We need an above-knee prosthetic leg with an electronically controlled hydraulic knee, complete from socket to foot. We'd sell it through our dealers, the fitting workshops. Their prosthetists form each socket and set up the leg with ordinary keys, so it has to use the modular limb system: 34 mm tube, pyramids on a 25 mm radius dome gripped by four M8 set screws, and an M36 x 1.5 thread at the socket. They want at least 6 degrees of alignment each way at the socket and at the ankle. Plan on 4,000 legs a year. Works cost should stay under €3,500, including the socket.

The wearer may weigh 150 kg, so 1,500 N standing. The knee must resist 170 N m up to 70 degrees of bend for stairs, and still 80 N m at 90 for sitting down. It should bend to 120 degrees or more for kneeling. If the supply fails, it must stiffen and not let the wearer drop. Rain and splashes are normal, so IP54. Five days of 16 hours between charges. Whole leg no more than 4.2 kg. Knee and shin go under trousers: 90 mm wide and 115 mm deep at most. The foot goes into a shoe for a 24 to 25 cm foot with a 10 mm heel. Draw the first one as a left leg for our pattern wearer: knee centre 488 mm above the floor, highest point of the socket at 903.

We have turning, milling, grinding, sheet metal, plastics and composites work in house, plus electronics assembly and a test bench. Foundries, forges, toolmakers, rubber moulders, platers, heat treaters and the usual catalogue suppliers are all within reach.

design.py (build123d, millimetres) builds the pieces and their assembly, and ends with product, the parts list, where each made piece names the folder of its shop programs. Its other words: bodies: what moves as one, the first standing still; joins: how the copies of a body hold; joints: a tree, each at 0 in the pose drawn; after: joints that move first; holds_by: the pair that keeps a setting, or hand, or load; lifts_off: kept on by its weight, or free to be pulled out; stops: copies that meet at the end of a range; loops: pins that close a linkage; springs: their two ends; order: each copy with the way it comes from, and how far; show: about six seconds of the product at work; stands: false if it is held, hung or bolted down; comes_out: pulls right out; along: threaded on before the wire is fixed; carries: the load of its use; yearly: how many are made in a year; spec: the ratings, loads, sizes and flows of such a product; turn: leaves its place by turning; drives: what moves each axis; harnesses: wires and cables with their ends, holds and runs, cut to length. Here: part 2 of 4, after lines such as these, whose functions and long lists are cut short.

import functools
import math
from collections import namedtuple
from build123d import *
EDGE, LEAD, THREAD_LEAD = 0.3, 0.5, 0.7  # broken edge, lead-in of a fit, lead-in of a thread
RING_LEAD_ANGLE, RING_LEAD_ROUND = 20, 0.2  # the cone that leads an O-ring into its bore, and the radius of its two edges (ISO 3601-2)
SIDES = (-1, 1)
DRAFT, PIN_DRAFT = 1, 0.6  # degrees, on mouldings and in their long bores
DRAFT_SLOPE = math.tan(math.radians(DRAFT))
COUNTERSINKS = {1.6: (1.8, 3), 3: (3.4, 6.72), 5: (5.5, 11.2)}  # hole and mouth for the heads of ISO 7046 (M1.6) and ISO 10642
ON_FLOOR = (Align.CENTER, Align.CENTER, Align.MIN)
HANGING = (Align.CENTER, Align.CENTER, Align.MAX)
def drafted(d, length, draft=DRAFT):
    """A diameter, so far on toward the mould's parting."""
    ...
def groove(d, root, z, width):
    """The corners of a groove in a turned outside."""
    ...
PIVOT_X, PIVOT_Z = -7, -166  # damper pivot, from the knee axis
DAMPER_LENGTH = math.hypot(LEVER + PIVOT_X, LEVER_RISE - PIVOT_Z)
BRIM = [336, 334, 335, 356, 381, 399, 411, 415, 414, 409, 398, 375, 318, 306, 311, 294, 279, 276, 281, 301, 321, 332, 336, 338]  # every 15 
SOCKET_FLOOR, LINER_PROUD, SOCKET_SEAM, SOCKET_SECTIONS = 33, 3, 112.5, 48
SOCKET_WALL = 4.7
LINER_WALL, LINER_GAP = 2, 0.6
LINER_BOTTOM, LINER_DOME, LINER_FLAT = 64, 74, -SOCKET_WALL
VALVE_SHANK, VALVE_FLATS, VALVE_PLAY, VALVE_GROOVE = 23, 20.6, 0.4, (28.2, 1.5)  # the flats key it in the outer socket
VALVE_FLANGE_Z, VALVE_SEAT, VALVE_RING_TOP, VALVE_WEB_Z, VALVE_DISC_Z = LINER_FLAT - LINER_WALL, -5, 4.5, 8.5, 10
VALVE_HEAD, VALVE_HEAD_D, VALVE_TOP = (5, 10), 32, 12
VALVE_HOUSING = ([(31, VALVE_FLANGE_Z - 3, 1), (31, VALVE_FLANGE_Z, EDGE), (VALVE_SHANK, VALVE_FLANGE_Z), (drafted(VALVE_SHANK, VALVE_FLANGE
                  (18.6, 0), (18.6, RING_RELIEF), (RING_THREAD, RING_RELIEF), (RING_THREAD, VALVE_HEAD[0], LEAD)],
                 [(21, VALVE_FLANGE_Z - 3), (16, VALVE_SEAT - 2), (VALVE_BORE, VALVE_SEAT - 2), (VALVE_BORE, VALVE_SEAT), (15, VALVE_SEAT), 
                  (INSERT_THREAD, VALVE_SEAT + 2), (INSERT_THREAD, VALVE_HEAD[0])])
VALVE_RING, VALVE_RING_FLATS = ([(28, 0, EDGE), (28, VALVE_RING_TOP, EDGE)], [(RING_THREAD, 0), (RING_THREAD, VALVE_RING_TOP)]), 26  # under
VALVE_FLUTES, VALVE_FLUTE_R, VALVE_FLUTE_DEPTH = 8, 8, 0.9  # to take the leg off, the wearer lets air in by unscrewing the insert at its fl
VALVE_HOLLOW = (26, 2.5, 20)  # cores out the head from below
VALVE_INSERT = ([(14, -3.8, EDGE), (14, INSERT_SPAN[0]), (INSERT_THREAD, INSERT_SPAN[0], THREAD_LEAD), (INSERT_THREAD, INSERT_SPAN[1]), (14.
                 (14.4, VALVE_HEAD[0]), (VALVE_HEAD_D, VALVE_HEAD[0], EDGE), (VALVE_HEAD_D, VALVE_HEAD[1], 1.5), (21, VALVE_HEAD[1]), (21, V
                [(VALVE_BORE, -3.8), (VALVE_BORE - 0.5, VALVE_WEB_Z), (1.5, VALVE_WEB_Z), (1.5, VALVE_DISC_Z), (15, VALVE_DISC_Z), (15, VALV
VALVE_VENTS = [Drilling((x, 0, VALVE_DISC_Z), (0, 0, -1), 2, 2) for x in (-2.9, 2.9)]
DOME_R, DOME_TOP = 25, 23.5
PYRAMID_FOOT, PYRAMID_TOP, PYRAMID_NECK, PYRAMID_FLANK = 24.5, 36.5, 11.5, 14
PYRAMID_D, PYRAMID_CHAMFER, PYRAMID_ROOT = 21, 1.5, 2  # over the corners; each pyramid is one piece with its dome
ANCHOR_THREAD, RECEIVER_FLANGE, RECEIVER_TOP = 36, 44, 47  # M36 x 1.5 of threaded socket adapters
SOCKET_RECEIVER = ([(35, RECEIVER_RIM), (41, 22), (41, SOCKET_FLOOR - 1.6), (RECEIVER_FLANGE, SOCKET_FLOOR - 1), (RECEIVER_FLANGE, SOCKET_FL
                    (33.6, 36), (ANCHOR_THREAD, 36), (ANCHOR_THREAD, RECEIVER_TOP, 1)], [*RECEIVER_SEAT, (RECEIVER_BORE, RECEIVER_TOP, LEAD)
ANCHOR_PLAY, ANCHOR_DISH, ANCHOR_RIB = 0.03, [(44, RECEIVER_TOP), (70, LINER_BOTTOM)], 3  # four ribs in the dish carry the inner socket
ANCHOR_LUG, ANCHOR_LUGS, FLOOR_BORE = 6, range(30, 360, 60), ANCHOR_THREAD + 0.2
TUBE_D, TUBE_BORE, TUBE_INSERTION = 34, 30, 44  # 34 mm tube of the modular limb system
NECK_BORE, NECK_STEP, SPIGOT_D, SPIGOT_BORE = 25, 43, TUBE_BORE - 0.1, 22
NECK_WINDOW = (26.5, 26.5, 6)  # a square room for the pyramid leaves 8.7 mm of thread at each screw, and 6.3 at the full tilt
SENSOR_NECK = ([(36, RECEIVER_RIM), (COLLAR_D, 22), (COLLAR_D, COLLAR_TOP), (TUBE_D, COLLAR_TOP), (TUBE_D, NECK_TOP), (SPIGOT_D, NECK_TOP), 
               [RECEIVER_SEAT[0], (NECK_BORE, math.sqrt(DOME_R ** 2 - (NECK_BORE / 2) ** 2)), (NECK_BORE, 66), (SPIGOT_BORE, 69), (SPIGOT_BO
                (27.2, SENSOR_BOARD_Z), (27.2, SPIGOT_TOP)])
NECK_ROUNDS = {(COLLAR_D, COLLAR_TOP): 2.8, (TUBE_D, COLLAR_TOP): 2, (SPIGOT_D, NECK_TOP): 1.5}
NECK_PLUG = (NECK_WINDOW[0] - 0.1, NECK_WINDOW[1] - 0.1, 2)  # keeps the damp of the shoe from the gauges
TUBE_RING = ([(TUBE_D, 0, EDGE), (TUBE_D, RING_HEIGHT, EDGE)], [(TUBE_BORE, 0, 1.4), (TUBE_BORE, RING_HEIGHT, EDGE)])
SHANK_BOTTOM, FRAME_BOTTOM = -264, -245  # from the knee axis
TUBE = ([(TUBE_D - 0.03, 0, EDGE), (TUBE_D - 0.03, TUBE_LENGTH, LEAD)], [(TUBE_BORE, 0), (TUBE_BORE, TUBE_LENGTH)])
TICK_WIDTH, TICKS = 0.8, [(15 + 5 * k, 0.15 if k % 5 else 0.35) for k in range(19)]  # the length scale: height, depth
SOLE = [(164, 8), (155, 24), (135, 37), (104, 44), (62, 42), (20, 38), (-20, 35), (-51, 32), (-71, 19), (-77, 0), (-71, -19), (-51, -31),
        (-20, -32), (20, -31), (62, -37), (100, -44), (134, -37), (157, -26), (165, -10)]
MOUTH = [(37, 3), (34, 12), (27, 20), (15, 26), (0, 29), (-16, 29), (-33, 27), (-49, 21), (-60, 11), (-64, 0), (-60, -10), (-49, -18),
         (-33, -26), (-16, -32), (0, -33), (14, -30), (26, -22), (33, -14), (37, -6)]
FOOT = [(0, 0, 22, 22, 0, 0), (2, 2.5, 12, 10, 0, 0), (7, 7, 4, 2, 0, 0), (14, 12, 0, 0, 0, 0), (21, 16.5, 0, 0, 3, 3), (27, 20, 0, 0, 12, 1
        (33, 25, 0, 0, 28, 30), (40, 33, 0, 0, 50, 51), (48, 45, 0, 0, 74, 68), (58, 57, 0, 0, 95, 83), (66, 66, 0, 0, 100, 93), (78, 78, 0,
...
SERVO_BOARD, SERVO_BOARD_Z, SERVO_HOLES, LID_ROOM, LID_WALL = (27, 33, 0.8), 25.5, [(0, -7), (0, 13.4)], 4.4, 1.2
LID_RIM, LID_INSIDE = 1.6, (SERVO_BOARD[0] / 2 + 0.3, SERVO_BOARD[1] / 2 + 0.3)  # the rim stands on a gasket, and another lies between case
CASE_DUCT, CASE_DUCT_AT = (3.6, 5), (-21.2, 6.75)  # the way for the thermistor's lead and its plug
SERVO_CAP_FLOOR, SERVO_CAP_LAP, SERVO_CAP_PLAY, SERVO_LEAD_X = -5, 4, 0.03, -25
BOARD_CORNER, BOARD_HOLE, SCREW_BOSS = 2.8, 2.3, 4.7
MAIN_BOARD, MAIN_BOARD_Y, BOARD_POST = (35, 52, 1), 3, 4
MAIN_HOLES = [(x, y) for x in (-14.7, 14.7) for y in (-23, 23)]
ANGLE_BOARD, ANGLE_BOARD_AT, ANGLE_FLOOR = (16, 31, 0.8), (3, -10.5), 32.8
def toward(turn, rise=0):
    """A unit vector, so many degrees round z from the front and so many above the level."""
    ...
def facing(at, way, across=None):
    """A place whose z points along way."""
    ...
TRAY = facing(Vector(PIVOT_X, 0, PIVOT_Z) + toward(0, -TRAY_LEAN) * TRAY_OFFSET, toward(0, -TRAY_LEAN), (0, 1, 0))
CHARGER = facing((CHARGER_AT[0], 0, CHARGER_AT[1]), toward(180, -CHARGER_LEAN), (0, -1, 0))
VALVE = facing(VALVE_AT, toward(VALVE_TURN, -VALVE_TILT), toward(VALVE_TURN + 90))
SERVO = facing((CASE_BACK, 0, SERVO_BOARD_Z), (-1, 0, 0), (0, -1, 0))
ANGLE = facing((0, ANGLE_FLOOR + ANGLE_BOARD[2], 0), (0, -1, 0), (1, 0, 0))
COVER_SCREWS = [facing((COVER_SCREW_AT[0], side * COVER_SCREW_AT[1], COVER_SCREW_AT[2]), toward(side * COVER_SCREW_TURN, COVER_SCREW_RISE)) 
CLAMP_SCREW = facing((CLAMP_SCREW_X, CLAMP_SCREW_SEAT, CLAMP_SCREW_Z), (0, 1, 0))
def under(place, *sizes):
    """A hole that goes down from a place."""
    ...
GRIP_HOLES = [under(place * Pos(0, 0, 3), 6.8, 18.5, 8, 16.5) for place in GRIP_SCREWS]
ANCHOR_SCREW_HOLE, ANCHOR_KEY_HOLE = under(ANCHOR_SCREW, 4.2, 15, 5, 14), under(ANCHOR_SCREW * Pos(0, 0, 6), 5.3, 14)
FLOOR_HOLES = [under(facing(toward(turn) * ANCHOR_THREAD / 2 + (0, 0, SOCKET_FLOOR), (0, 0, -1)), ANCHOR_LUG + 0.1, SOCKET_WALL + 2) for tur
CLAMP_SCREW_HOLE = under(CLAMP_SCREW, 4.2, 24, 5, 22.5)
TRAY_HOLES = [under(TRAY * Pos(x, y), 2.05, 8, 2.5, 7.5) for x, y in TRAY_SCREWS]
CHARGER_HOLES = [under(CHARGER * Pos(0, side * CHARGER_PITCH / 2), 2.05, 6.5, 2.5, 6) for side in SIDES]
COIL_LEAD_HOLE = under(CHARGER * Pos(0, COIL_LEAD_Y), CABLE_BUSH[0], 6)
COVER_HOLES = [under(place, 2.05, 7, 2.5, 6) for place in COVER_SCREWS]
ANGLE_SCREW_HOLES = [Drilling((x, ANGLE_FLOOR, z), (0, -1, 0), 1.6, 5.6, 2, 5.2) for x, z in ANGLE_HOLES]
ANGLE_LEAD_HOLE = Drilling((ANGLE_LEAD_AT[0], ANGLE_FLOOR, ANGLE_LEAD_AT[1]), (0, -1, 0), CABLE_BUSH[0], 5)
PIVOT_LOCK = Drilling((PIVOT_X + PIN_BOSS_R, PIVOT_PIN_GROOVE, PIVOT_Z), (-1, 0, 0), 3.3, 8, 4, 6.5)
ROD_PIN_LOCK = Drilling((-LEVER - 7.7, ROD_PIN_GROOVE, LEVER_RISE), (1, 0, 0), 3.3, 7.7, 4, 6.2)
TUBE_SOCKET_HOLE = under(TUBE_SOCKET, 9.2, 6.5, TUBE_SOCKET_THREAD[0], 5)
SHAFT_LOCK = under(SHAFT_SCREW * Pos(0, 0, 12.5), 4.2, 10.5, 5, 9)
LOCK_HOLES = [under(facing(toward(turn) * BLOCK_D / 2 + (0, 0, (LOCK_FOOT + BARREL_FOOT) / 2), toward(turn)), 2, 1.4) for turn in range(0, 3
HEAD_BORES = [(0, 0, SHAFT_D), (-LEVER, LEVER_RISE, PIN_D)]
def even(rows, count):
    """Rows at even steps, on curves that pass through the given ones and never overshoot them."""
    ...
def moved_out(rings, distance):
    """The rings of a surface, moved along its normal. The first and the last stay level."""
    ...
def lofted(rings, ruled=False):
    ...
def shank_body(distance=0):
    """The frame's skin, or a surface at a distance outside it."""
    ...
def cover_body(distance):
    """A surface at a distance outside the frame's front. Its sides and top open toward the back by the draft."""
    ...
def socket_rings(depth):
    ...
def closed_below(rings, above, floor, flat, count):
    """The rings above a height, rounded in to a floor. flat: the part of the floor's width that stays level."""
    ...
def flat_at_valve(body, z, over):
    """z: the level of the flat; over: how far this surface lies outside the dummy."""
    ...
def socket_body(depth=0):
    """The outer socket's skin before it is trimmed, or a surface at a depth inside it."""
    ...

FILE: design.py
@functools.cache
def liner_body(depth=0):
    """The inner socket follows the outer one, and closes in a dome that rests on the anchor."""
    rings = closed_below(socket_rings(SOCKET_WALL + LINER_GAP), LINER_DOME, LINER_BOTTOM, 0.7, 7)
    return flat_at_valve(lofted(moved_out(rings, -depth)[::-1]), LINER_FLAT - depth, LINER_WALL - depth)


def brim_ring(radius, drop=0):
    return [toward(360 * k / len(BRIM)) * radius + Vector(0, 0, z - drop) for k, z in enumerate(BRIM)]


def below_brim(drop):
    """All that is left standing when the brim is trimmed."""
    level = lambda radius, z: [Vector(p.X, p.Y, z) for p in brim_ring(radius)]
    return lofted([level(160, 0), brim_ring(160, drop), brim_ring(45, drop), level(40, min(BRIM) - 20)], ruled=True)


@functools.cache
def foot_body(depth=0):
    heel, toe, rings = min(SOLE)[0], max(SOLE)[0], []
    for z0, z1, in0, in1, share0, share1 in even(FOOT, 30):
        rings.append([])
        for (x, y), (mouth_x, mouth_y) in zip(SOLE, MOUTH):
            s = (x - heel) / (toe - heel)
            size, share = 1 - (in0 + (in1 - in0) * s) / 100, (share0 + (share1 - share0) * s) / 100
            rings[-1].append(Vector((x + (mouth_x - x) * share) * size, (y + (mouth_y - y) * share) * size, z0 + (z1 - z0) * s))
    sole, *rest = moved_out([ring[6:] + ring[:6] for ring in rings], -depth)
    return lofted([[Vector(p.X, p.Y, depth) for p in sole], *rest])


# ---------------------------------------------------------------- Sketches and features that several pieces share

def contour(outside, inside=()):
    """The outside and the inside of a turned piece as (radius, z), with their chamfers."""
    bottom, top = outside[0][1], outside[-1][1]
    inside = [(0, bottom)] * (not inside or inside[0][1] > bottom) + list(inside) + [(0, top)] * (not inside or inside[-1][1] < top)
    loop = [*outside, *inside[::-1]]
    corners, cut = [Vector(d / 2, z) for d, z, *_ in loop], []
    for k, (corner, (_, _, *size)) in enumerate(zip(corners, loop)):
        ends = [corner + (other - corner).normalized() * size[0] for other in (corners[k - 1], corners[(k + 1) % len(loop)])] if size else [corner]
        cut.append([(p.X, p.Y) for p in ends])
    return sum(cut[:len(outside)], []), sum(cut[len(outside):], [])[::-1]


def side_view(points):
    with BuildSketch(Plane.XZ) as sketch:
        with BuildLine():
            Polyline(*points, close=True)
        make_face()
    return sketch.sketch


def curved_view(curve, corners, plane=Plane.XZ, grow=0):
    """A smooth edge, closed by straight lines through the corners."""
    with BuildSketch(plane) as sketch:
        with BuildLine():
            Spline(*[(u + grow * ((u > 0) - (u < 0)), v - grow) for u, v in curve])
            Polyline((curve[-1][0] + math.copysign(grow, curve[-1][0]), curve[-1][1] - grow), *corners, (curve[0][0] + math.copysign(grow, curve[0][0]), curve[0][1] - grow))
        make_face()
    return sketch.sketch


def half_section(outside, inside=()):
    outer, inner = contour(outside, inside)
    return side_view(outer + inner[::-1])


def turned(outside, inside=()):
    with BuildPart() as piece:
        revolve(half_section(outside, inside), Axis.Z)
    return piece.part


def collar(d, height, bore):
    """The outside and the inside of a plain ring."""
    return [(d, 0), (d, height)], [(bore, 0), (bore, height)]


def drill(*holes):
    """Drills the piece in hand: each hole ends in the drill's point, and its thread is plain."""
    for hole in holes:
        tapped = [(hole.thread, -0.1), (hole.thread, hole.thread_depth), (hole.d, hole.thread_depth)] if hole.thread else [(hole.d, -0.1)]
        steps = [(0, -0.1), *tapped, (hole.d, hole.depth), (0, hole.depth + 0.3 * hole.d)]
        revolve(facing(hole.at, hole.along) * Rot(0, 0, 30) * side_view([(d / 2, z) for d, z in steps]), Axis(hole.at, hole.along), mode=Mode.SUBTRACT)


def block(x, y, z, mode=Mode.ADD):
    """A box between two values on each axis."""
    with Locations([(sum(x) / 2, sum(y) / 2, sum(z) / 2)]):
        Box(*(abs(b - a) for a, b in (x, y, z)), mode=mode)


def cross_bore(x, z, d, width=0):
    """A bore along y. With the piece's width, both mouths are chamfered."""
    with Locations((x, 0, z)):
        Cylinder(d / 2, 120, rotation=(90, 0, 0), mode=Mode.SUBTRACT)
    if width:
        with Locations(*[facing((x, side * width / 2, z), (0, -side, 0)) for side in SIDES]):
            Cone(d / 2 + EDGE, d / 2 - EDGE, 2 * EDGE, align=ON_FLOOR, mode=Mode.SUBTRACT)


def ring_lead(d, length):
    """What is cut away at the mouth of a bore that takes an O-ring, from its face at z = 0 down."""
    rim, throat = (drafted(d, length, RING_LEAD_ANGLE) / 2, 0), (d / 2, -length)
    with BuildPart() as lead:
        with BuildSketch(Plane.XZ) as section:
            Polygon((0, -length - EDGE), (d / 2, -length - EDGE), throat, rim, (rim[0] + EDGE, 0), (rim[0] + EDGE, EDGE), (0, EDGE), align=None)
            fillet([section.vertices().sort_by_distance(corner)[0] for corner in (rim, throat)], RING_LEAD_ROUND)
        revolve(axis=Axis.Z)
    return lead.part


def sunk_hole(screw, depth):
    hole, rim = COUNTERSINKS[screw]
    return turned([(hole, -depth), (hole, (hole - rim) / 2), (rim, 0)])


def countersink(screw, places, depth):
    """Holes for countersunk screws, going down from the places."""
    with Locations(*places):
        add(sunk_hole(screw, depth), mode=Mode.SUBTRACT)


def about(size):
    return -size / 2, size / 2


# ---------------------------------------------------------------- Socket

def valve_hole():
    with BuildSketch() as hole:
        Circle((VALVE_SHANK + VALVE_PLAY) / 2)
        Rectangle(VALVE_FLATS + VALVE_PLAY, 2 * VALVE_SHANK, mode=Mode.INTERSECT)
        for side in SIDES:
            offset(amount=side * 3.5)  # rounds the corners
    return hole.sketch


def make_outer_socket():
    with BuildPart() as socket:
        add(socket_body())
        add(below_brim(LINER_PROUD), mode=Mode.INTERSECT)
        add(socket_body(SOCKET_WALL), mode=Mode.SUBTRACT)
        with Locations((0, 0, SOCKET_FLOOR)):
            Cylinder(FLOOR_BORE / 2, 3 * SOCKET_WALL, mode=Mode.SUBTRACT)
        drill(*FLOOR_HOLES, ANCHOR_KEY_HOLE)
        extrude(VALVE * valve_hole(), 8, both=True, mode=Mode.SUBTRACT)
    return socket.part


def make_inner_socket():
    with BuildPart() as socket:
        add(liner_body())
        add(below_brim(0), mode=Mode.INTERSECT)
        add(liner_body(LINER_WALL), mode=Mode.SUBTRACT)
        with Locations(VALVE):
            Cylinder((VALVE_SHANK + VALVE_PLAY) / 2, 18, mode=Mode.SUBTRACT)
    return socket.part


def seal_groove():
    return Pos(0, 0, VALVE_FLANGE_Z - VALVE_GROOVE[1]) * turned(*collar(*VALVE_GROOVE, VALVE_SHANK))


def make_valve_housing():
    with BuildPart() as housing:
        revolve(half_section(*VALVE_HOUSING), Axis.Z)
        add(seal_groove(), mode=Mode.SUBTRACT)
        with BuildSketch(Plane.XY.offset(LINER_FLAT - EDGE)):
            with PolarLocations(VALVE_FLATS / 2, 2):
                Rectangle(VALVE_SHANK, VALVE_SHANK, align=(Align.MIN, Align.CENTER))
        extrude(amount=EDGE - LINER_FLAT, taper=-DRAFT, mode=Mode.SUBTRACT)
    return housing.part


def make_valve_ring():
    with BuildPart() as ring:
        revolve(half_section(*VALVE_RING), Axis.Z)
        block(about(VALVE_RING_FLATS), about(40), about(20), Mode.INTERSECT)  # for a spanner
    return ring.part


def valve_head_plan():
    with BuildSketch() as plan:
        Circle(VALVE_HEAD_D / 2 + 0.5)
        with PolarLocations(VALVE_HEAD_D / 2 + VALVE_FLUTE_R - VALVE_FLUTE_DEPTH, VALVE_FLUTES, start_angle=180 / VALVE_FLUTES):
            Circle(VALVE_FLUTE_R, mode=Mode.SUBTRACT)
    return plan.sketch


def make_valve_insert():
    with BuildPart() as insert:
        revolve(half_section(*VALVE_INSERT), Axis.Z)
        extrude(valve_head_plan(), 15, both=True, mode=Mode.INTERSECT)  # finger flutes
        add(Pos(0, 0, VALVE_HEAD[0]) * turned(*collar(*VALVE_HOLLOW)), mode=Mode.SUBTRACT)
        drill(*VALVE_VENTS)
    return insert.part


def make_umbrella_valve():
    return turned([(2.2, VALVE_WEB_Z - 1.5, LEAD), (2.2, VALVE_WEB_Z), (1.5, VALVE_WEB_Z), (1.5, VALVE_DISC_Z), (14, VALVE_DISC_Z), (14, VALVE_DISC_Z + 0.5), (6, VALVE_DISC_Z + 1.6)])


def anchor_dish():
    with BuildPart() as dish:
        revolve(half_section(ANCHOR_DISH), Axis.Z)
        with PolarLocations(ANCHOR_THREAD / 2 + 2, 4, start_angle=45):
            Box(ANCHOR_THREAD, ANCHOR_RIB, 2 * LINER_BOTTOM + 2, align=(Align.MIN, Align.CENTER, Align.CENTER), mode=Mode.SUBTRACT)
    return dish.part


def anchor_outside(stock=0):
    with BuildPart() as outside:
        add(socket_body(SOCKET_WALL + ANCHOR_PLAY))
        block(about(200), about(200), (0, LINER_BOTTOM), Mode.INTERSECT)
        with Locations(*[Vector(hole.at) - (0, 0, stock) for hole in FLOOR_HOLES]):
            Cylinder(ANCHOR_LUG / 2, 2 * SOCKET_WALL, align=ON_FLOOR)
    return outside.part


def make_anchor():
    with BuildPart() as anchor:
        add(anchor_outside())
        add(anchor_dish(), mode=Mode.SUBTRACT)
        Cylinder(ANCHOR_THREAD / 2, 2 * LINER_BOTTOM, mode=Mode.SUBTRACT)
        drill(ANCHOR_SCREW_HOLE)
    return anchor.part


def receiver_body(profile, rounds=()):
    outer, inner = contour(*profile)
    with BuildPart() as receiver:
        with BuildSketch(Plane.XZ) as section:
            with BuildLine():
                Polyline(inner[0], *outer, *inner[:0:-1])
                RadiusArc(inner[1], inner[0], DOME_R)  # sits on the dome
            make_face()
            for (d, z), radius in rounds:
                fillet(section.vertices().sort_by_distance((d / 2, z))[0], radius)
        revolve(axis=Axis.Z)
        drill(*GRIP_HOLES)
    return receiver.part


def make_socket_receiver():
    return receiver_body(SOCKET_RECEIVER)


def pyramid_flank():
    """What is cut away beside one flank."""
    slope = math.tan(math.radians(PYRAMID_FLANK))
    root, tip = ((PYRAMID_NECK / 2 + (z - PYRAMID_FOOT) * slope, z) for z in (DOME_TOP, PYRAMID_TOP + 1))
    with BuildSketch(Plane.XZ) as flank:
        Polygon(root, (15, root[1]), (15, tip[1]), tip, align=None)
        fillet(flank.vertices().sort_by_distance(root)[0], PYRAMID_ROOT)
    return flank.sketch


def dome_and_pyramid(foot):
    with BuildPart() as dome:
        Sphere(DOME_R)
        block(about(60), about(HEAD_WIDTH), (foot, DOME_TOP), Mode.INTERSECT)
        revolve(half_section([(PYRAMID_D, foot), (PYRAMID_D, PYRAMID_TOP, PYRAMID_CHAMFER)]), Axis.Z)
        for turn in range(0, 360, 90):
            extrude(Rot(0, 0, turn) * pyramid_flank(), 15, both=True, mode=Mode.SUBTRACT)
    return dome.part


# ---------------------------------------------------------------- Knee head

def head_side():
    hub_end = (-math.sqrt(HUB_R ** 2 - HEAD_HEEL ** 2), HEAD_HEEL)
    nose = [(x, LAND_Z + x * math.tan(math.radians(BUMPER_GIVE))) for x in (HUB_R, DOME_R)]
    with BuildSketch(Plane.XZ) as side:
        with BuildLine():
            Polyline((HUB_R, 0), *nose, (DOME_R, HEAD_TOP), *[corner for corner, _ in LUG], hub_end)
            ThreePointArc(hub_end, (0, -HUB_R), (HUB_R, 0))
        make_face()
        for corner, radius in (*LUG, (nose[0], NOSE_FILLET), (hub_end, HUB_FILLET)):
            fillet(side.vertices().sort_by_distance(corner)[0], radius)
    return side.sketch


def head_plan(stock=0):
    with BuildSketch() as plan:
        Circle(NOSE_R)
        Rectangle(-HEAD_BACK, 2 * NOSE_R, align=(Align.MAX, Align.CENTER))
        Rectangle(100, HEAD_WIDTH + 2 * stock, mode=Mode.INTERSECT)
    return plan.sketch


def head_hollow():
    with BuildSketch(Plane.XY.offset(HEAD_HOLLOW_TOP)) as hollow:
        with Locations((HEAD_HOLLOW_X, 0)):
            RectangleRounded(*HEAD_HOLLOW)
    return hollow.sketch


def make_knee_head():
    with BuildPart() as head:
        extrude(head_side(), HEAD_WIDTH, both=True)
        extrude(head_plan(), 30, both=True, mode=Mode.INTERSECT)
        add(dome_and_pyramid(HEAD_TOP))
        block((HEAD_BACK - 1, EYE_SLOT_END), about(EYE_SLOT), about(60), Mode.SUBTRACT)
        extrude(head_hollow(), -30, mode=Mode.SUBTRACT)
        for bore in HEAD_BORES:
            cross_bore(*bore, HEAD_WIDTH)
        with Locations(mouth(ROD_PIN_LOCK)):
            Cylinder(LOCK_SPOT / 2, 10, align=ON_FLOOR, mode=Mode.SUBTRACT)
        drill(ROD_PIN_LOCK, SHAFT_LOCK)
    return head.part


def make_knee_shaft():
    with BuildPart() as shaft:
        revolve(half_section(*KNEE_SHAFT), Axis.Z)
        block((SHAFT_FLAT, SHAFT_D), about(SHAFT_D), [SHAFT_FLAT_Y + end for end in about(SHAFT_FLAT_WIDTH)], Mode.SUBTRACT)
    return shaft.part


def pin_profile(length, waist):
    d = PIN_D - 0.03
    return [(d, -length / 2, LEAD), *groove(d, PIN_NECK, waist, 4), (d, length / 2, LEAD)]


def make_rod_pin():
    return turned(pin_profile(ROD_PIN_LENGTH, ROD_PIN_GROOVE))


def make_pivot_pin():
    return turned(pin_profile(PIVOT_PIN_LENGTH, PIVOT_PIN_GROOVE))


def make_magnet_cup():
    return turned(*MAGNET_CUP)


def make_thrust_washer():
    return turned(*THRUST_WASHER)


# ---------------------------------------------------------------- Frame and covers

def behind_frame():
    return curved_view(REAR_EDGE, [(-70, REAR_EDGE[-1][1]), (-70, REAR_EDGE[0][1])])

def teardrop(r, tip_r, reach):
    """Two circles, reach apart along x, and the tangents between them."""
    touch = toward(math.degrees(math.acos((r - tip_r) / reach)))
    near, far = touch * r, touch * tip_r + Vector(reach, 0)
    with BuildSketch() as drop:
        with BuildLine():
            ThreePointArc(near, (-r, 0), (near.X, -near.Y))
            ThreePointArc(far, (reach + tip_r, 0), (far.X, -far.Y))
            for side in SIDES:
                Line((near.X, side * near.Y), (far.X, side * far.Y))
        make_face()
    return drop.sketch


def charger_plan():
    with BuildSketch() as plan:
        with PolarLocations(0, 2, start_angle=90):
            add(teardrop(CHARGER_D / 2, CHARGER_EAR, CHARGER_PITCH / 2))
    return plan.sketch


def tray_plan(size=TRAY_SIZE, grow=0, z=0):
    with BuildSketch(Plane.XY.offset(z)) as plan:
        with Locations((0, TRAY_MIDDLE)):
            RectangleRounded(size[0] + 2 * grow, size[1] + 2 * grow, size[2] + grow)
    return plan.sketch


def frame_outside(stock=0):
    with BuildPart() as flanks:
        extrude(side_view(FLANK), 45, both=True)
        add(shank_body(-FLANK_DEPTH), mode=Mode.SUBTRACT)
    with BuildPart() as clamp_room:
        block(about(200), about(200), (FRAME_BOTTOM - stock, -300))
        with Locations((CLAMP_X, 0, SHANK_BOTTOM - stock)):
            Cylinder(CLAMP_FIT / 2 + stock, FRAME_BOTTOM - SHANK_BOTTOM, align=ON_FLOOR, mode=Mode.SUBTRACT)
        fillet(clamp_room.edges().filter_by(GeomType.CIRCLE).sort_by(Axis.Z)[-1], CLAMP_ROOT)
    with BuildPart() as outside:
        add(shank_body())
        add(flanks.part, mode=Mode.SUBTRACT)
        add(clamp_room.part, mode=Mode.SUBTRACT)
        extrude(CHARGER * Pos(0, 0, stock) * charger_plan(), -12)
        with Locations((PIVOT_X, 0, PIVOT_Z)):
            Cylinder(SNAP_RING / 2, 2 * (PIVOT_CAP_SEAT + stock), rotation=(90, 0, 0))
    return outside.part


def bridge_coves(stock):
    with BuildPart() as coves:
        for side in SIDES:
            block((COVE_BACK, BRIDGE_WALL_X), (side * LAND_WIDTH / 2, side * (EAR_GAP / 2 + 2)), (COVE_STEP, LAND_Z + LAND_COVE))
            block((COVE_BACK, BRIDGE_WALL_X), (side * (EAR_GAP / 2 - FRAME_STOCK), side * (EAR_GAP / 2 + 2)), (COVE_FOOT, COVE_STEP))
        with BuildSketch(Plane.YZ):
            with Locations((0, LAND_Z)):
                RectangleRounded(EAR_GAP + 2, 20, LAND_COVE, align=(Align.CENTER, Align.MIN))
        extrude(amount=BRIDGE_WALL_X, mode=Mode.SUBTRACT)
        with BuildSketch():
            RectangleRounded(2 * BRIDGE_LIP, EAR_GAP - 2 * stock, LIP_COVE)
        extrude(amount=20, both=True, mode=Mode.SUBTRACT)
    return coves.part


def ear_rib_face(z):
    return EAR_RIB_FACE + EAR_RIB_SLOPE * max(EAR_RIB_FOOT - z, 0)


def frame_room(stock=0):
    """The hollow of the frame with its openings: the soluble core of the casting."""
    with BuildPart() as room:
        add(shank_body(-FRAME_WALL))
        block(about(200), about(200), (FRAME_FLOOR, -300), Mode.SUBTRACT)
        extrude(side_view(BRIDGE), 45, both=True, mode=Mode.SUBTRACT)
        for side in SIDES:
            with Locations(facing((0, side * (EAR_GAP / 2 - stock), 0), (0, side, 0))):
                Cylinder(EAR_R, 20, align=ON_FLOOR, mode=Mode.SUBTRACT)
            rib = [(ear_rib_face(z), z) for z in (0, EAR_RIB_FOOT, EAR_RIB_END)] + [(45, EAR_RIB_END), (45, 0)]
            with BuildSketch(Plane.YZ.offset(EAR_RIB_SPAN[0])):
                Polygon(*[(side * y, z) for y, z in rib][::side], align=None)
            extrude(amount=EAR_RIB_SPAN[1] - EAR_RIB_SPAN[0], mode=Mode.SUBTRACT)
            block((-20, BRIDGE_WALL_X + 1), (side * (EAR_GAP / 2 + 1), side * 45), (-5, 20), Mode.SUBTRACT)
            with Locations(facing((PIVOT_X, side * (PIN_BOSS_GAP / 2 - stock), PIVOT_Z), (0, side, 0))):
                Cylinder(PIN_BOSS_R, 25, align=ON_FLOOR, mode=Mode.SUBTRACT)
            with BuildSketch(Plane.YZ.offset(PIVOT_X)):
                Polygon(*[(side * y, z) for y, z in ((BUTTRESS_FACE[0], PIVOT_Z), (BUTTRESS_FACE[1], FRAME_FLOOR), (40, FRAME_FLOOR), (40, PIVOT_Z))][::side], align=None)
            extrude(amount=BUTTRESS / 2, both=True, mode=Mode.SUBTRACT)
        with Locations(TRAY):
            for x, y in TRAY_SCREWS:
                block((x - math.copysign(3.5, x), 2 * x), (y - 3.5, y + 3.5), (-SILL_DEPTH, 0), Mode.SUBTRACT)
            for side in SIDES:
                block((side * SILL_FACE, side * 45), SILL_SPAN, (-SILL_DEPTH, 0), Mode.SUBTRACT)
        with BuildPart():
            block((-20, BRIDGE_WALL_X), about(EAR_GAP + 2), (BRIDGE_TOP + 1, REAR_EDGE[0][1]))
            with Locations(*[facing((0, side * (EAR_GAP / 2 - stock), 0), (0, side, 0)) for side in SIDES]):
                Cylinder(EAR_R, 20, align=ON_FLOOR, mode=Mode.SUBTRACT)
        extrude(behind_frame(), 45, both=True)
        loft([TRAY * tray_plan((TRAY_SIZE[0] + z, *TRAY_SIZE[1:]), WINDOW_GAP, z) for z in (0, 40)])  # the window flares, so that its edges are blunt
        block((BRIDGE_LIP, LAND_FRONT), about(LAND_WIDTH), (BRIDGE_TOP, LAND_Z + stock), Mode.SUBTRACT)
        add(bridge_coves(stock), mode=Mode.SUBTRACT)
        with Locations((0, 0, SHANK_BOTTOM + TUBE_INSERTION - stock)):
            Cylinder(TUBE_D / 2 - stock, 50, align=HANGING)
    return room.part


def angle_pocket():
    with BuildSketch() as pocket:
        with Locations(ANGLE_BOARD_AT):
            RectangleRounded(ANGLE_BOARD[0] + 1, ANGLE_BOARD[1] + 1, 3.5)
    return pocket.sketch


def make_frame():
    with BuildPart() as frame:
        add(frame_outside())
        add(frame_room(), mode=Mode.SUBTRACT)
        cross_bore(0, 0, BEARING_SEAT)
        cross_bore(PIVOT_X, PIVOT_Z, PIN_D)
        with Locations(*[sideways(PIVOT_X, side * PIVOT_CAP_SEAT, PIVOT_Z) for side in SIDES]):
            add(ring_lead(PIN_D, CAP_LEAD), mode=Mode.SUBTRACT)
        with Locations(*COVER_SCREWS):
            Cylinder(COVER_SPOT / 2, 6, align=ON_FLOOR, mode=Mode.SUBTRACT)
        with Locations((0, 0, SHANK_BOTTOM)):
            Cone(TUBE_D / 2 + LEAD, TUBE_D / 2 - LEAD, 2 * LEAD, align=ON_FLOOR, mode=Mode.SUBTRACT)
        with BuildSketch(Plane.YZ):
            with Locations((0, SHANK_BOTTOM)):
                SlotCenterToCenter(2 * FRAME_SLIT[1], FRAME_SLIT[0], rotation=90)
            with Locations((0, SHANK_BOTTOM + FRAME_SLIT[1])):
                for side in SIDES:
                    SlotCenterPoint((side * SLIT_FORK[0] / 2, SLIT_FORK[1] / 2), (side * SLIT_FORK[0], SLIT_FORK[1]), FRAME_SLIT[0])
        extrude(amount=-CLAMP_SEAT, mode=Mode.SUBTRACT)
        with Locations(*[(x, y, LAND_Z) for x, y in BUMPERS]):
            Cylinder(BUMPER_POCKET[0] / 2, BUMPER_POCKET[1], align=HANGING, mode=Mode.SUBTRACT)
        extrude(ANGLE * Pos(0, 0, ANGLE_BOARD[2]) * angle_pocket(), -6, mode=Mode.SUBTRACT)
        drill(*TRAY_HOLES, *CHARGER_HOLES, COIL_LEAD_HOLE, *COVER_HOLES, *ANGLE_SCREW_HOLES, ANGLE_LEAD_HOLE, PIVOT_LOCK, *DRAINS, TUBE_SOCKET_HOLE)
    return frame.part


def kneecap_front(grow=0):
    return curved_view([(-y, z) for y, z in KNEECAP] + KNEECAP[-2::-1], [], Plane.YZ, grow)


def head_opening():
    with BuildSketch() as opening:
        with Locations((-20, 0)):
            SlotCenterToCenter(40, EAR_GAP + 1)
    return opening.sketch


def knee_cover_outside():
    with BuildPart() as reach:
        extrude(curved_view(COVER_EDGE, [(50, 17), (-20, 17)]), 45, both=True)
        extrude(Pos(25, 0, 0) * kneecap_front(), 24, dir=(1, 0, 0))
    with BuildPart() as outside:
        add(cover_body(COVER_GAP + COVER_WALL))
        with Locations(*[facing((0, side * AXIS_CAP_SEAT, 0), (0, side, 0)) for side in SIDES]):
            add(turned(AXIS_RIM))
        add(reach.part, mode=Mode.INTERSECT)
        extrude(behind_frame(), 46, both=True, mode=Mode.SUBTRACT)
        extrude(head_opening(), 30, mode=Mode.SUBTRACT)
        block(about(100), about(100), (WING_TIP, -100), Mode.SUBTRACT)
        block((-50, STRIP_END[0]), about(100), (STRIP_END[1], 30), Mode.SUBTRACT)
        cross_bore(0, 0, AXIS_CAP[0][0][0] + 0.1)
    return outside.part


def cover_bosses():
    with BuildPart() as bosses:
        with Locations(*COVER_SCREWS):
            Cylinder(COVER_SPOT / 2 - 1, COVER_BOSS, align=ON_FLOOR)
    return bosses.part


def make_knee_cover():
    with BuildPart() as cover:
        add(knee_cover_outside())
        add(cover_body(COVER_GAP), mode=Mode.SUBTRACT)
        add(cover_bosses())
        with Locations(*[place * Pos(0, 0, COVER_TAB) for place in COVER_SCREWS]):
            Cylinder(COVER_SEAT / 2, 5, align=ON_FLOOR, mode=Mode.SUBTRACT)
            Cylinder(SMALL_HOLE / 2, 5, mode=Mode.SUBTRACT)
    return cover.part


def shin_cover_outside():
    with BuildPart() as outside:
        add(cover_body(COVER_GAP + COVER_WALL))
        extrude(curved_view(SHIN_EDGE, [(50, SHANK_BOTTOM)]), 45, both=True, mode=Mode.INTERSECT)
        chamfer(outside.edges().filter_by(lambda edge: edge.length > 100), COVER_BEVEL)
        extrude(Pos(25, 0, 0) * kneecap_front(COVER_SEAM), 30, dir=(1, 0, 0), mode=Mode.SUBTRACT)
        cross_bore(PIVOT_X, PIVOT_Z, PIVOT_SPOT)
    return outside.part


def shin_cover_room():
    with BuildPart() as pads:
        with BuildSketch(Plane.YZ):
            with Locations(*COVER_PADS):
                Circle(COVER_PAD / 2)
        extrude(amount=50)
        add(shank_body(), mode=Mode.SUBTRACT)
    with BuildPart() as room:
        add(cover_body(COVER_GAP))
        add(pads.part, mode=Mode.SUBTRACT)
    return room.part


def make_shin_cover():
    with BuildPart() as cover:
        add(shin_cover_outside())
        add(shin_cover_room(), mode=Mode.SUBTRACT)
    return cover.part


def make_pivot_cap():
    return turned(*PIVOT_CAP)


def make_axis_cap():
    return turned(*AXIS_CAP)


def make_charging_receiver():
    with BuildPart() as receiver:
        extrude(charger_plan(), CHARGER_HEIGHT, taper=DRAFT)
        fillet(receiver.edges().group_by(Axis.Z)[-1], 1.5)
        Cone(drafted(COIL_POCKET, COIL_POCKET_DEPTH) / 2, COIL_POCKET / 2, COIL_POCKET_DEPTH, align=ON_FLOOR, mode=Mode.SUBTRACT)
        with Locations(*[(0, side * CHARGER_PITCH / 2, CHARGER_HEIGHT) for side in SIDES]):
            CounterSinkHole(1.4, 2.8, counter_sink_angle=90)
    return receiver.part


def clamp_plan():
    return Rot(0, 0, 180) * teardrop(CLAMP_D / 2, CLAMP_LUG_R, -CLAMP_LUG_X)


def make_tube_clamp():
    with BuildPart() as clamp:
        revolve(half_section(*TUBE_CLAMP), Axis.Z)
        extrude(clamp_plan(), 300, both=True, mode=Mode.INTERSECT)
        with Locations(CLAMP_SCREW):
            Cylinder(KEY_HOLE / 2, 20, align=ON_FLOOR, mode=Mode.SUBTRACT)
            Cylinder(2.75, CLAMP_SCREW_SEAT, align=HANGING, mode=Mode.SUBTRACT)
        drill(CLAMP_SCREW_HOLE)
        block((-40, 0), about(SLIT), (SHANK_BOTTOM - 1, FRAME_BOTTOM + 1), Mode.SUBTRACT)
    return clamp.part


def make_tray():
    with BuildPart() as tray:
        extrude(tray_plan(), TRAY_RIM)
        extrude(tray_plan(GUARD_ROOM, GASKET_WIDTH, TRAY_WALL), TRAY_RIM, mode=Mode.SUBTRACT)  # the rim places the gasket and limits its squeeze
        with Locations(*[(x, y + MAIN_BOARD_Y, TRAY_WALL) for x, y in MAIN_HOLES]):
            Cone(drafted(SCREW_BOSS, BOARD_POST) / 2, SCREW_BOSS / 2, BOARD_POST, align=ON_FLOOR)
            Hole(0.9)
        with Locations(*TRAY_SCREWS):
            Hole(1.4)
        with Locations(*TRAY_LEADS.values()):
            Hole(GROMMET_HOLE / 2)
    return tray.part


def make_tray_gasket():
    with BuildPart() as gasket:
        extrude(tray_plan(GUARD_ROOM, GASKET_WIDTH), GASKET_THICK)
        extrude(tray_plan(GUARD_ROOM), GASKET_THICK, mode=Mode.SUBTRACT)
    return gasket.part


def guard_room():
    with BuildPart() as room:
        extrude(tray_plan(GUARD_ROOM, z=TRAY_RIM), GUARD_TOP - GUARD_WALL - TRAY_RIM, taper=DRAFT)
        fillet(room.edges().group_by(Axis.Z)[-1], GUARD_COVE)
    return room.part


def make_battery_guard():
    """Shuts cell and main board in, and takes a knock on the shin to the frame."""
    with BuildPart() as guard:
        extrude(tray_plan(z=TRAY_RIM), GUARD_FLANGE)
        extrude(tray_plan(GUARD_ROOM, GUARD_WALL, TRAY_RIM), GUARD_TOP - TRAY_RIM, taper=DRAFT)
        fillet(guard.edges().group_by(Axis.Z)[-1], GUARD_EDGE)
        add(guard_room(), mode=Mode.SUBTRACT)
        with Locations(*TRAY_SCREWS):
            Hole(SMALL_HOLE / 2)
    return guard.part


# ---------------------------------------------------------------- Damper

def block_plan():
    with BuildSketch() as plan:
        Circle(BLOCK_D / 2)
        with Locations(((BLOCK_BACK + BLOCK_FRONT) / 2, 0)):
            RectangleRounded(BLOCK_FRONT - BLOCK_BACK, BLOCK_WIDTH, 2)
        fillet(plan.vertices().filter_by(lambda v: v.X < 0 and abs(math.hypot(v.X, v.Y) - BLOCK_D / 2) < 0.01), BLOCK_FILLET)
    return plan.sketch


def hollow_path():
    """The floor of the hollow in the block's back, from the top down."""
    corner, slope, reach = Vector(HOLLOW_AT[0], 0, HOLLOW_AT[1]), toward(180, HOLLOW_LEAN - 90), HOLLOW_BEND * math.tan(math.radians(HOLLOW_LEAN / 2))
    with BuildLine() as path:
        upright = Line(corner + (0, 0, HOLLOW_REACH), corner + (0, 0, reach))
        bend = TangentArc(upright @ 1, corner + slope * reach, tangent=(0, 0, -1))
        Line(bend @ 1, corner + slope * HOLLOW_REACH)
    return path.wire()


def in_hollow(y, clear):
    """A place in the hollow's section, so far clear of its face."""
    return toward(math.degrees(math.asin(y / HOLLOW_R))) * (HOLLOW_R - clear) - (HOLLOW_R, 0)


def back_hollow():
    with BuildPart() as hollow:
        with BuildSketch(Plane((HOLLOW_AT[0], 0, HOLLOW_AT[1] + HOLLOW_REACH))):
            with Locations(Location((-HOLLOW_R, 0), 180)):
                Circle(HOLLOW_R)
            Rectangle(30, BLOCK_WIDTH + 6, mode=Mode.INTERSECT)
            with Locations(*[Location(in_hollow(y, BACK_GROOVE / 2 - BACK_GROOVE_DEPTH), 180) for y in BACK_GROOVES]):
                Circle(BACK_GROOVE / 2)
        sweep(path=hollow_path())
    return hollow.part


def rib_cut():
    """y and z of the centres of the run-out at both ends of a groove in the flank."""
    low, high = map(Vector, RIB_FLOOR)
    return [end + (high - low).normalized().rotate(Axis.Z, -90) * RIB_RUN_OUT for end in (low, high)]


def make_cylinder():
    """Each chamber drains through its throttle to the reservoir, and fills from there through its check valve."""
    with BuildPart() as cylinder:
        revolve(half_section(*CYLINDER), Axis.Z)
        fillet(cylinder.edges().filter_by(GeomType.CIRCLE).sort_by_distance((SLANT[1][0] / 2, 0, SLANT[1][1]))[0], SLANT_ROUND)
        extrude(block_plan(), 2 * BARREL_TOP, mode=Mode.INTERSECT)
        add(back_hollow(), mode=Mode.SUBTRACT)
        low, high = rib_cut()
        with BuildSketch(*[Plane.YZ.offset(x) for x in RIB_GROOVES]):
            for side in SIDES:
                SlotCenterPoint(*[(side * p.X, p.Y) for p in ((low + high) / 2, high)], 2 * RIB_RUN_OUT)
        extrude(amount=RIB_GROOVE / 2, both=True, mode=Mode.SUBTRACT)
        with Locations(*[(VALVE_X, side * PASSAGE_Y, SLEEVE_TOP) for side in SIDES]):
            Cylinder(SLEEVE_D / 2, SLEEVE_TOP - BLOCK_FOOT, align=HANGING, mode=Mode.SUBTRACT)
            with Locations((0, 0, BLOCK_FOOT - SLEEVE_TOP)):
                Cone(SLEEVE_D / 2 + EDGE, SLEEVE_D / 2 - EDGE, 2 * EDGE, align=ON_FLOOR, mode=Mode.SUBTRACT)
        drill(*RISERS, *CHECK_BORES, *CHECK_GALLERY, *PLUGGED, RESERVOIR_PORT, *CASE_SCREW_HOLES, FILL_PORT, RETURN_FEED, RELIEF_DRAIN, RELIEF_BORE, RELIEF_SEAT,
              THERMISTOR_HOLE)
        with Locations(*map(mouth, BALL_BORES)):
            Cylinder(PLUG_GLAND[0] / 2, PLUG_GLAND[1], align=HANGING, mode=Mode.SUBTRACT)
            add(ring_lead(PLUG_GLAND[0], PLUG_LEAD), mode=Mode.SUBTRACT)
        with Locations(mouth(RELIEF_BORE)):
            Cylinder(RELIEF_SPOT / 2, SPOT_DEPTH, align=ON_FLOOR, mode=Mode.SUBTRACT)
        with Locations(*map(mouth, RISERS)):
            Cylinder(RISER_SPOT / 2, BARREL_TOP - BLOCK_TOP, align=ON_FLOOR, mode=Mode.SUBTRACT)
        with Locations(*[facing(hole.at, hole.along) for hole in PLUGGED]):
            Cylinder(PLUG_D / 2, 2 * PLUG_LENGTH, mode=Mode.SUBTRACT)
    return cylinder.part


def base_eye_side():
    with BuildSketch(Plane.XZ) as side:
        Circle(EYE_R)
        Rectangle(2 * EYE_R, BASE_SHOULDER, align=(Align.CENTER, Align.MIN))
    return side.sketch


def make_damper_base():
    with BuildPart() as base:
        extrude(base_eye_side(), BASE_EYE_WIDTH / 2, both=True)
        block(about(40), about(40), (BASE_SHOULDER, 30))
        revolve(half_section(*DAMPER_BASE), Axis.Z, mode=Mode.INTERSECT)
        cross_bore(0, 0, BUSH_D, BASE_EYE_WIDTH)
        drill(BASE_VENT)
    return base.part


def make_lock_ring():
    with BuildPart() as ring:
        revolve(half_section(*LOCK_RING), Axis.Z)
        drill(*LOCK_HOLES)
    return ring.part


def make_ball_stop():
    return turned(*BALL_STOP)


def make_valve_plug():
    with BuildPart() as plug:
        revolve(half_section(*VALVE_PLUG), Axis.Z)
        block(about(2 * PLUG_HEAD[0]), about(PLUG_SLOT), (PLUG_HEAD[1] - PLUG_SLOT, PLUG_HEAD[1]), Mode.SUBTRACT)
    return plug.part


def make_guide_cap():
    with BuildPart() as cap:
        revolve(half_section(*GUIDE_CAP), Axis.Z)
        for side in SIDES:
            block(about(40), (side * GUIDE_FLATS / 2, side * 20), (BARREL_TOP - 1, GUIDE_TOP + 1), Mode.SUBTRACT)
    return cap.part


def make_guide_bush():
    return turned(*GUIDE_BUSH)


def make_piston():
    return turned(*PISTON)


def make_piston_washer():
    return turned(*PISTON_WASHER)


def rod_eye_side():
    with BuildSketch(Plane.XZ) as side:
        with Locations((0, DAMPER_LENGTH)):
            Circle(EYE_R)
            Rectangle(EYE_WIDTH, DAMPER_LENGTH - ROD_TOP, align=(Align.CENTER, Align.MAX))
        fillet(side.vertices().filter_by(lambda v: ROD_TOP + 1 < v.Y < DAMPER_LENGTH - 1), 4)
    return side.sketch


def make_piston_rod():
    with BuildPart() as rod:
        extrude(rod_eye_side(), EYE_WIDTH / 2, both=True)
        block(about(EYE_WIDTH), about(EYE_WIDTH), (0, ROD_TOP))
        revolve(half_section(*PISTON_ROD), Axis.Z, mode=Mode.INTERSECT)
        cross_bore(0, DAMPER_LENGTH, BUSH_D, EYE_WIDTH)
    return rod.part


def make_accumulator_piston():
    return turned(*ACCUMULATOR_PISTON)


def make_valve_sleeve():
    with BuildPart() as sleeve:
        revolve(half_section(*VALVE_SLEEVE), Axis.Z)
        drill(*SLEEVE_WINDOWS)
    return sleeve.part

def make_valve_core():
    """Its two flutes face the sleeve's two windows in swing. In stance the oil passes two grooves that run out to nothing. It presses equally from each side."""
    with BuildSketch() as meter:
        Rectangle(CORE_D, CORE_D, align=(Align.MIN, Align.MAX))
        with Locations((0, -METER_OFFSET)):
            Circle(METER_R, mode=Mode.SUBTRACT)
        Rectangle(METER_R, METER_OFFSET, align=(Align.MIN, Align.MAX), mode=Mode.SUBTRACT)
    with BuildPart() as core:
        revolve(half_section(*VALVE_CORE), Axis.Z)
        for side in SIDES:
            block((side * (CORE_D / 2 - CORE_FLUTE[1]), side * CORE_D), about(CORE_FLUTE[0]), (RETURN_Z, SLEEVE_TOP), Mode.SUBTRACT)
        for turn in (0, 180):
            extrude(Location((0, 0, LOWER_PORT_Z), (0, 0, turn)) * meter.sketch, METER_WIDTH / 2, both=True, mode=Mode.SUBTRACT)
        block((-STEM_FLAT, -CORE_D), about(2 * CORE_D), (STEM_FOOT - 1, STEM_FLAT_TOP), Mode.SUBTRACT)
    return core.part


def coupler_bore(d, flat, play, end):
    with BuildPart() as bore:
        with BuildSketch(Plane.XY.offset(STEM_FOOT)):
            Circle((d + play) / 2)
            with Locations((-flat - play / 2, 0)):
                Rectangle(d, 2 * d, align=(Align.MAX, Align.CENTER), mode=Mode.SUBTRACT)
        extrude(amount=end - STEM_FOOT)
    return bore.part


def make_coupler():
    with BuildPart() as coupler:
        revolve(half_section(*COUPLER), Axis.Z)
        for bore in COUPLER_BORES:
            add(coupler_bore(*bore), mode=Mode.SUBTRACT)
    return coupler.part


def case_plan(grow=0):
    with BuildSketch() as plan:
        with Locations((CASE_BACK - grow, 0)):
            Rectangle(CASE_FRONT - CASE_BACK + 2 * grow, 2 * PASSAGE_Y, align=(Align.MIN, Align.CENTER))
        with Locations(*[(VALVE_X, side * PASSAGE_Y) for side in SIDES]):
            Circle(CASE_TUBE / 2 + grow)
    return plan.sketch


def case_bores():
    """The bores for the motors, and those for the couplers with the holes in the wall between them."""
    floor, places = MOTOR_FACE + MOTOR_WALL, [Pos(VALVE_X, side * PASSAGE_Y) for side in SIDES]
    with BuildPart() as lower:
        with Locations(*places):
            add(turned([(drafted(CASE_BORE, MOTOR_FACE - z, PIN_DRAFT), z) for z in (CASE_FOOT, MOTOR_FACE)]))
    with BuildPart() as upper:
        with Locations(*places):
            add(turned([(MOTOR_SHAFT + 0.4, z) for z in (MOTOR_FACE, floor)] + [(drafted(CASE_BORE, z - SLEEVE_FOOT, PIN_DRAFT), z) for z in (floor, CASE_TOP)]))
            with Locations(*[(x, y, floor) for x, y in MOTOR_HOLES]):
                add(sunk_hole(MOTOR_SCREW[0], MOTOR_WALL))
        with BuildSketch(Plane((*CASE_DUCT_AT, CASE_TOP))):
            RectangleRounded(*CASE_DUCT, 0.8)
        extrude(amount=SERVO_BOARD_Z + LID_INSIDE[1] - CASE_TOP - EDGE, taper=DRAFT)
    return lower.part, upper.part


def case_room():
    """The room behind the servo board, for its supercapacitor and the thermistor's plug."""
    (_, top), depth = LID_INSIDE, CASE_FRONT - CASE_BACK - CASE_WALL
    with BuildPart() as room:
        with BuildSketch(Plane(SERVO * Pos(0, top))):
            Rectangle(CASE_ROOM, top + SERVO_BOARD_Z, align=(Align.CENTER, Align.MAX))
        extrude(amount=-depth, taper=DRAFT)
        with Locations(*[(VALVE_X, side * PASSAGE_Y) for side in SIDES]):
            Cylinder(CASE_TUBE / 2, 2 * CASE_TOP, mode=Mode.SUBTRACT)
        with Locations(*[SERVO * Pos(x, y) for x, y in SERVO_HOLES]):
            Cone(drafted(SCREW_BOSS, depth) / 2, SCREW_BOSS / 2, depth, align=HANGING, mode=Mode.SUBTRACT)
    return room.part


def make_servo_case():
    thick, wide, low, high = CASE_TAB
    with BuildPart() as case:
        extrude(Pos(0, 0, CASE_FOOT) * case_plan(), CASE_TOP - CASE_FOOT)
        with BuildSketch(Plane((CASE_BACK, 0, (low + CASE_TOP) / 2), (0, 1, 0), (-1, 0, 0))):
            Rectangle(wide, CASE_TOP - low)
        extrude(amount=CASE_BACK - BLOCK_BACK, taper=DRAFT)
        with BuildSketch(Plane((BLOCK_BACK, 0, (low + 0.1 + high) / 2), (0, 1, 0), (-1, 0, 0))):
            RectangleRounded(wide - 0.2, high - low - 0.1, 1)
        extrude(amount=thick, taper=DRAFT)
        add([*case_bores(), case_room()], mode=Mode.SUBTRACT)
        with Locations(*map(mouth, CASE_SCREW_HOLES)):
            Cylinder(SMALL_HOLE / 2, 10, mode=Mode.SUBTRACT)
        with Locations(mouth(FILL_PORT)):
            Cylinder(FILL_PORT.thread / 2, 10, mode=Mode.SUBTRACT)
        drill(*[under(SERVO * Pos(x, y), 1.8, 10) for x, y in SERVO_HOLES])
    return case.part


def make_case_gasket():
    with BuildPart() as gasket:
        extrude(case_plan(), GASKET_THICK)
        with Locations(*[(VALVE_X, side * PASSAGE_Y) for side in SIDES]):
            Hole(VALVE_SLEEVE[0][0][0] / 2 - 0.1)
        with BuildSketch(Plane(CASE_DUCT_AT)):
            RectangleRounded(*CASE_DUCT, 0.8)
        extrude(amount=GASKET_THICK, mode=Mode.SUBTRACT)
    return gasket.part


def make_lid_gasket():
    half, top = LID_INSIDE
    with BuildPart() as gasket:
        for grow, mode in ((LID_RIM, Mode.ADD), (0, Mode.SUBTRACT)):
            block(about(2 * (half + grow)), (CASE_FOOT - SERVO_BOARD_Z, top + grow), (0, GASKET_THICK), mode)
    return gasket.part


def servo_cap_body(wall):
    wide, deep, floor = 2 * (LID_INSIDE[0] + LID_RIM), LID_ROOM + LID_WALL, SERVO_CAP_FLOOR - wall
    grow = wall + SERVO_CAP_PLAY - (CASE_FOOT - floor) * DRAFT_SLOPE
    with BuildPart() as body:
        with BuildSketch(Plane.XY.offset(floor)):
            add(case_plan(grow))
            with Locations((CASE_BACK + 1, 0)):
                Rectangle(deep + 1 + grow, wide + 2 * grow, align=(Align.MAX, Align.CENTER))
        extrude(amount=CASE_FOOT + SERVO_CAP_LAP - floor, taper=-DRAFT)
    return body.part


def make_servo_cap():
    """Closes the lower ends of case and lid, round the plugs and the motors' leads. Silicone fills the gap that its draft leaves."""
    with BuildPart() as cap:
        add(servo_cap_body(LID_WALL))
        add(servo_cap_body(0), mode=Mode.SUBTRACT)
        with Locations((SERVO_LEAD_X, 0)):
            Hole(GROMMET_HOLE / 2)
    return cap.part


def lid_room():
    """It opens into the cap. Two bosses hold the board down."""
    (half, top), thick = LID_INSIDE, SERVO_BOARD[2]
    with BuildPart() as room:
        with BuildSketch(Plane((0, top, GASKET_GAP))):
            Rectangle(2 * half, 3 * top, align=(Align.CENTER, Align.MAX))
        extrude(amount=LID_ROOM - GASKET_GAP, taper=DRAFT)
        with Locations(*[(x, y, thick) for x, y in SERVO_HOLES]):
            Cone(SCREW_BOSS / 2, drafted(SCREW_BOSS, LID_ROOM - thick) / 2, LID_ROOM - thick, align=ON_FLOOR, mode=Mode.SUBTRACT)
    return room.part


def make_servo_lid():
    half, top = (size + LID_RIM for size in LID_INSIDE)
    with BuildPart() as lid:
        with BuildSketch(Plane((0, top, GASKET_GAP))):
            Rectangle(2 * half, top + SERVO_BOARD_Z - CASE_FOOT, align=(Align.CENTER, Align.MAX))
        extrude(amount=LID_ROOM + LID_WALL - GASKET_GAP, taper=DRAFT)
        fillet(lid.edges().group_by(Axis.Z)[-1].sort_by(Axis.Y)[1:], 1)
        add(lid_room(), mode=Mode.SUBTRACT)
        with Locations(*SERVO_HOLES):
            Hole(1.2)
    return lid.part


def make_spring(coil):
    return turned([(coil.outer, 0), (coil.outer, coil.fitted_length)], [(coil.outer - 2 * coil.wire, 0), (coil.outer - 2 * coil.wire, coil.fitted_length)])


def make_relief_spring():
    return make_spring(RELIEF_SPRING)


def make_accumulator_spring():
    return make_spring(ACCUMULATOR_SPRING)


def make_check_spring():
    return make_spring(CHECK_SPRING)


# ---------------------------------------------------------------- Sensing tube

def make_tube():
    with BuildPart() as tube:
        revolve(half_section(*TUBE), Axis.Z)
        with Locations(*[((TUBE_D + TICK_WIDTH) / 2 - depth, 0, z) for z, depth in TICKS]):
            Cylinder(TICK_WIDTH / 2, 12, rotation=(90, 0, 0), mode=Mode.SUBTRACT)
    return tube.part


def make_tube_ring():
    return turned(*TUBE_RING)


def make_sensor_neck():
    """Receiver, measuring neck and the tube's spigot in one: the gauges lie in line with the front and rear set screws."""
    with BuildPart() as neck:
        add(receiver_body(SENSOR_NECK, NECK_ROUNDS.items()))
        with BuildSketch():
            RectangleRounded(*NECK_WINDOW)
        extrude(amount=NECK_STEP, mode=Mode.SUBTRACT)
    return neck.part


def make_neck_plug():
    return make_plate(NECK_PLUG, NECK_WINDOW[2])


# ---------------------------------------------------------------- Foot

def toe_split():
    """The slit beside the big toe, and the crease that rounds both toes into it."""
    with BuildPart() as split:
        for x, z in TOE_CREASE:
            with BuildSketch(Plane.YZ.offset(x).shift_origin((x, TOE_SPLIT_Y, z))):
                with BuildLine():
                    for side in SIDES:
                        ThreePointArc((side * 0.6, 0), (side * 3.2, 4.5), (side * 9, 8))
                    Line((-0.6, 0), (0.6, 0))
                    Polyline((-9, 8), (-9, 24), (9, 24), (9, 8))
                make_face()
        loft()
        tip = max(SOLE)[0] + 1.5
        with BuildSketch(Plane.XY.offset(-1)) as slit:
            with Locations((tip, TOE_SPLIT_Y)):
                SlotCenterToCenter(2 * (tip - TOE_SPLIT_X), TOE_GAP)
                Rectangle(50, 40, align=(Align.MIN, Align.CENTER))
            fillet(slit.vertices().sort_by_distance((tip, TOE_SPLIT_Y))[:2], TOE_TIP_R)
        extrude(amount=30)
    return split.part


def foot_outside():
    with BuildPart() as nail:
        with BuildSketch(Plane.XY.offset(SHELL_PARTING)):
            with Locations(TOE_NAIL_AT):
                RectangleRounded(*TOE_NAIL, rotation=10)
        extrude(amount=20)
        add(foot_body(TOE_NAIL_DEPTH), mode=Mode.SUBTRACT)
    with BuildPart() as foot:
        add(foot_body())
        add(nail.part, mode=Mode.SUBTRACT)
        add(toe_split(), mode=Mode.SUBTRACT)
    return foot.part


def above_rim():
    return curved_view(SHELL_RIM, [(SHELL_RIM[-1][0], 100), (SHELL_RIM[0][0], 100)])


def foot_last():
    """The hollow of the shell."""
    with BuildSketch() as opening:
        add(sole_plan())
        offset(amount=-SOLE_LIP)
        with Locations((SOLE_PLAN[0][0] + HEEL_LIP - 20, 0), (SOLE_PLAN[-1][0] - TOE_LIP + 20, 0)):
            Rectangle(40, 100, mode=Mode.SUBTRACT)
    with BuildPart() as last:
        add(foot_body(SHELL_WALL))
        with BuildSketch():
            with Locations((TOE_SPLIT_X + 25, TOE_SPLIT_Y)):
                SlotCenterToCenter(52, TOE_WEB)
        extrude(amount=40, mode=Mode.SUBTRACT)
        block(about(400), about(200), (0, KEEL_SEAT + LIP_THICK), Mode.SUBTRACT)
        extrude(Pos(0, 0, KEEL_SEAT) * opening.sketch, LIP_THICK)
        extrude(Pos(0, 0, SHELL_WALL) * sole_plan(), SOLE_PLATE)
    return last.part


def make_foot_shell():
    with BuildPart() as shell:
        add(foot_outside())
        extrude(above_rim(), 50, both=True, mode=Mode.SUBTRACT)
        add(foot_last(), mode=Mode.SUBTRACT)
    return shell.part


def leaf_plan(half, corner):
    with BuildSketch() as plan:
        Polygon(*[(x, -y) for x, y in half], *half[::-1], align=None)
        fillet(plan.vertices(), corner)
    return plan.sketch


def sole_plan():
    return leaf_plan(SOLE_PLAN, SOLE_CORNER)


def make_sole_spring():
    with BuildPart() as sole:
        extrude(sole_plan(), SOLE_PLATE)
        countersink(3, [Pos(x, y) * FLIP for x, y in TOE_BOLTS], SOLE_PLATE)
    return sole.part


def below_leaf(start, end):
    """All that lies under one face of the keel: two levels, and two arcs between them."""
    middle, heel, toe = (Vector(start) + Vector(end)) / 2, KEEL_HEEL - 30, KEEL_TOE + 30
    with BuildSketch(Plane.XZ) as side:
        with BuildLine():
            TangentArc(start, middle, tangent=(1, 0))
            TangentArc(end, middle, tangent=(-1, 0))
            Polyline(end, (toe, end[1]), (toe, -20), (heel, -20), (heel, start[1]), start)
        make_face()
    return side.sketch


def heel_plan(front, width):
    with BuildSketch() as plan:
        with Locations(((KEEL_HEEL + front) / 2, 0)):
            RectangleRounded(front - KEEL_HEEL, width, HEEL_CORNER)
    return plan.sketch


def keel_forging():
    with BuildPart() as forging:
        extrude(Pos(0, 0, KEEL_SEAT - 1) * leaf_plan(KEEL_PLAN, KEEL_CORNER), KEEL_TOP, taper=FORGE_DRAFT)
        extrude(below_leaf(*KEEL_BACK), 50, both=True, mode=Mode.INTERSECT)
        extrude(below_leaf(*KEEL_BELLY), 50, both=True, mode=Mode.SUBTRACT)
    return forging.part


def make_keel():
    with BuildPart() as keel:
        add(keel_forging())
        drill(*KEEL_HOLES)
        countersink(5, [Pos(x, y, KEEL_TOP - KEEL_ROOT) * FLIP for x, y in ANKLE_BOLTS], KEEL_ROOT)
    return keel.part


def adapter_outside(stock=0):
    with BuildPart() as outside:
        extrude(Pos(0, 0, ADAPTER_TOP) * heel_plan(ADAPTER_FRONT, ADAPTER_WIDTH), ADAPTER_BASE - stock - ADAPTER_TOP)
        add(dome_and_pyramid(ADAPTER_TOP))
    return outside.part


def adapter_hollow():
    with BuildPart() as hollow:
        with Locations((0, 0, ADAPTER_BASE + ADAPTER_HOLLOW[1])):
            Cylinder(ADAPTER_HOLLOW[0] / 2, 30, align=HANGING)
        fillet(hollow.edges().sort_by(Axis.Z)[-1], 2)
    return hollow.part


def make_foot_adapter():
    with BuildPart() as adapter:
        add(adapter_outside())
        add(adapter_hollow(), mode=Mode.SUBTRACT)
        drill(*ADAPTER_HOLES)
    return adapter.part


def make_heel_wedge():
    with BuildPart() as wedge:
        with BuildSketch(Plane.XZ) as side:
            Polygon(*WEDGE, align=None)
            fillet(side.vertices(), 2)
            with Locations(WEDGE_HOLE_AT):
                Circle(WEDGE_HOLE / 2, mode=Mode.SUBTRACT)
        extrude(amount=WEDGE_WIDTH / 2, both=True, taper=1)
    return wedge.part


def make_bumper():
    return turned([(BUMPER[0], 0), BUMPER])


def make_sensor_window():
    return turned([(SENSOR_WINDOW[0], 0), SENSOR_WINDOW])


def make_bearing_plug():
    return turned([(BEARING_PLUG[0], 0), BEARING_PLUG])


def make_flexion_stop():
    return make_plate(FLEXION_STOP, 2)


# ---------------------------------------------------------------- Boards

def make_plate(size, corner, holes=(), middle=(0, 0)):
    with BuildPart() as plate:
        with BuildSketch():
            with Locations(middle):
                RectangleRounded(size[0], size[1], corner)
            for hole in holes:
                with Locations(hole):
                    Circle(BOARD_HOLE / 2, mode=Mode.SUBTRACT)
        extrude(amount=size[2])
    return plate.part
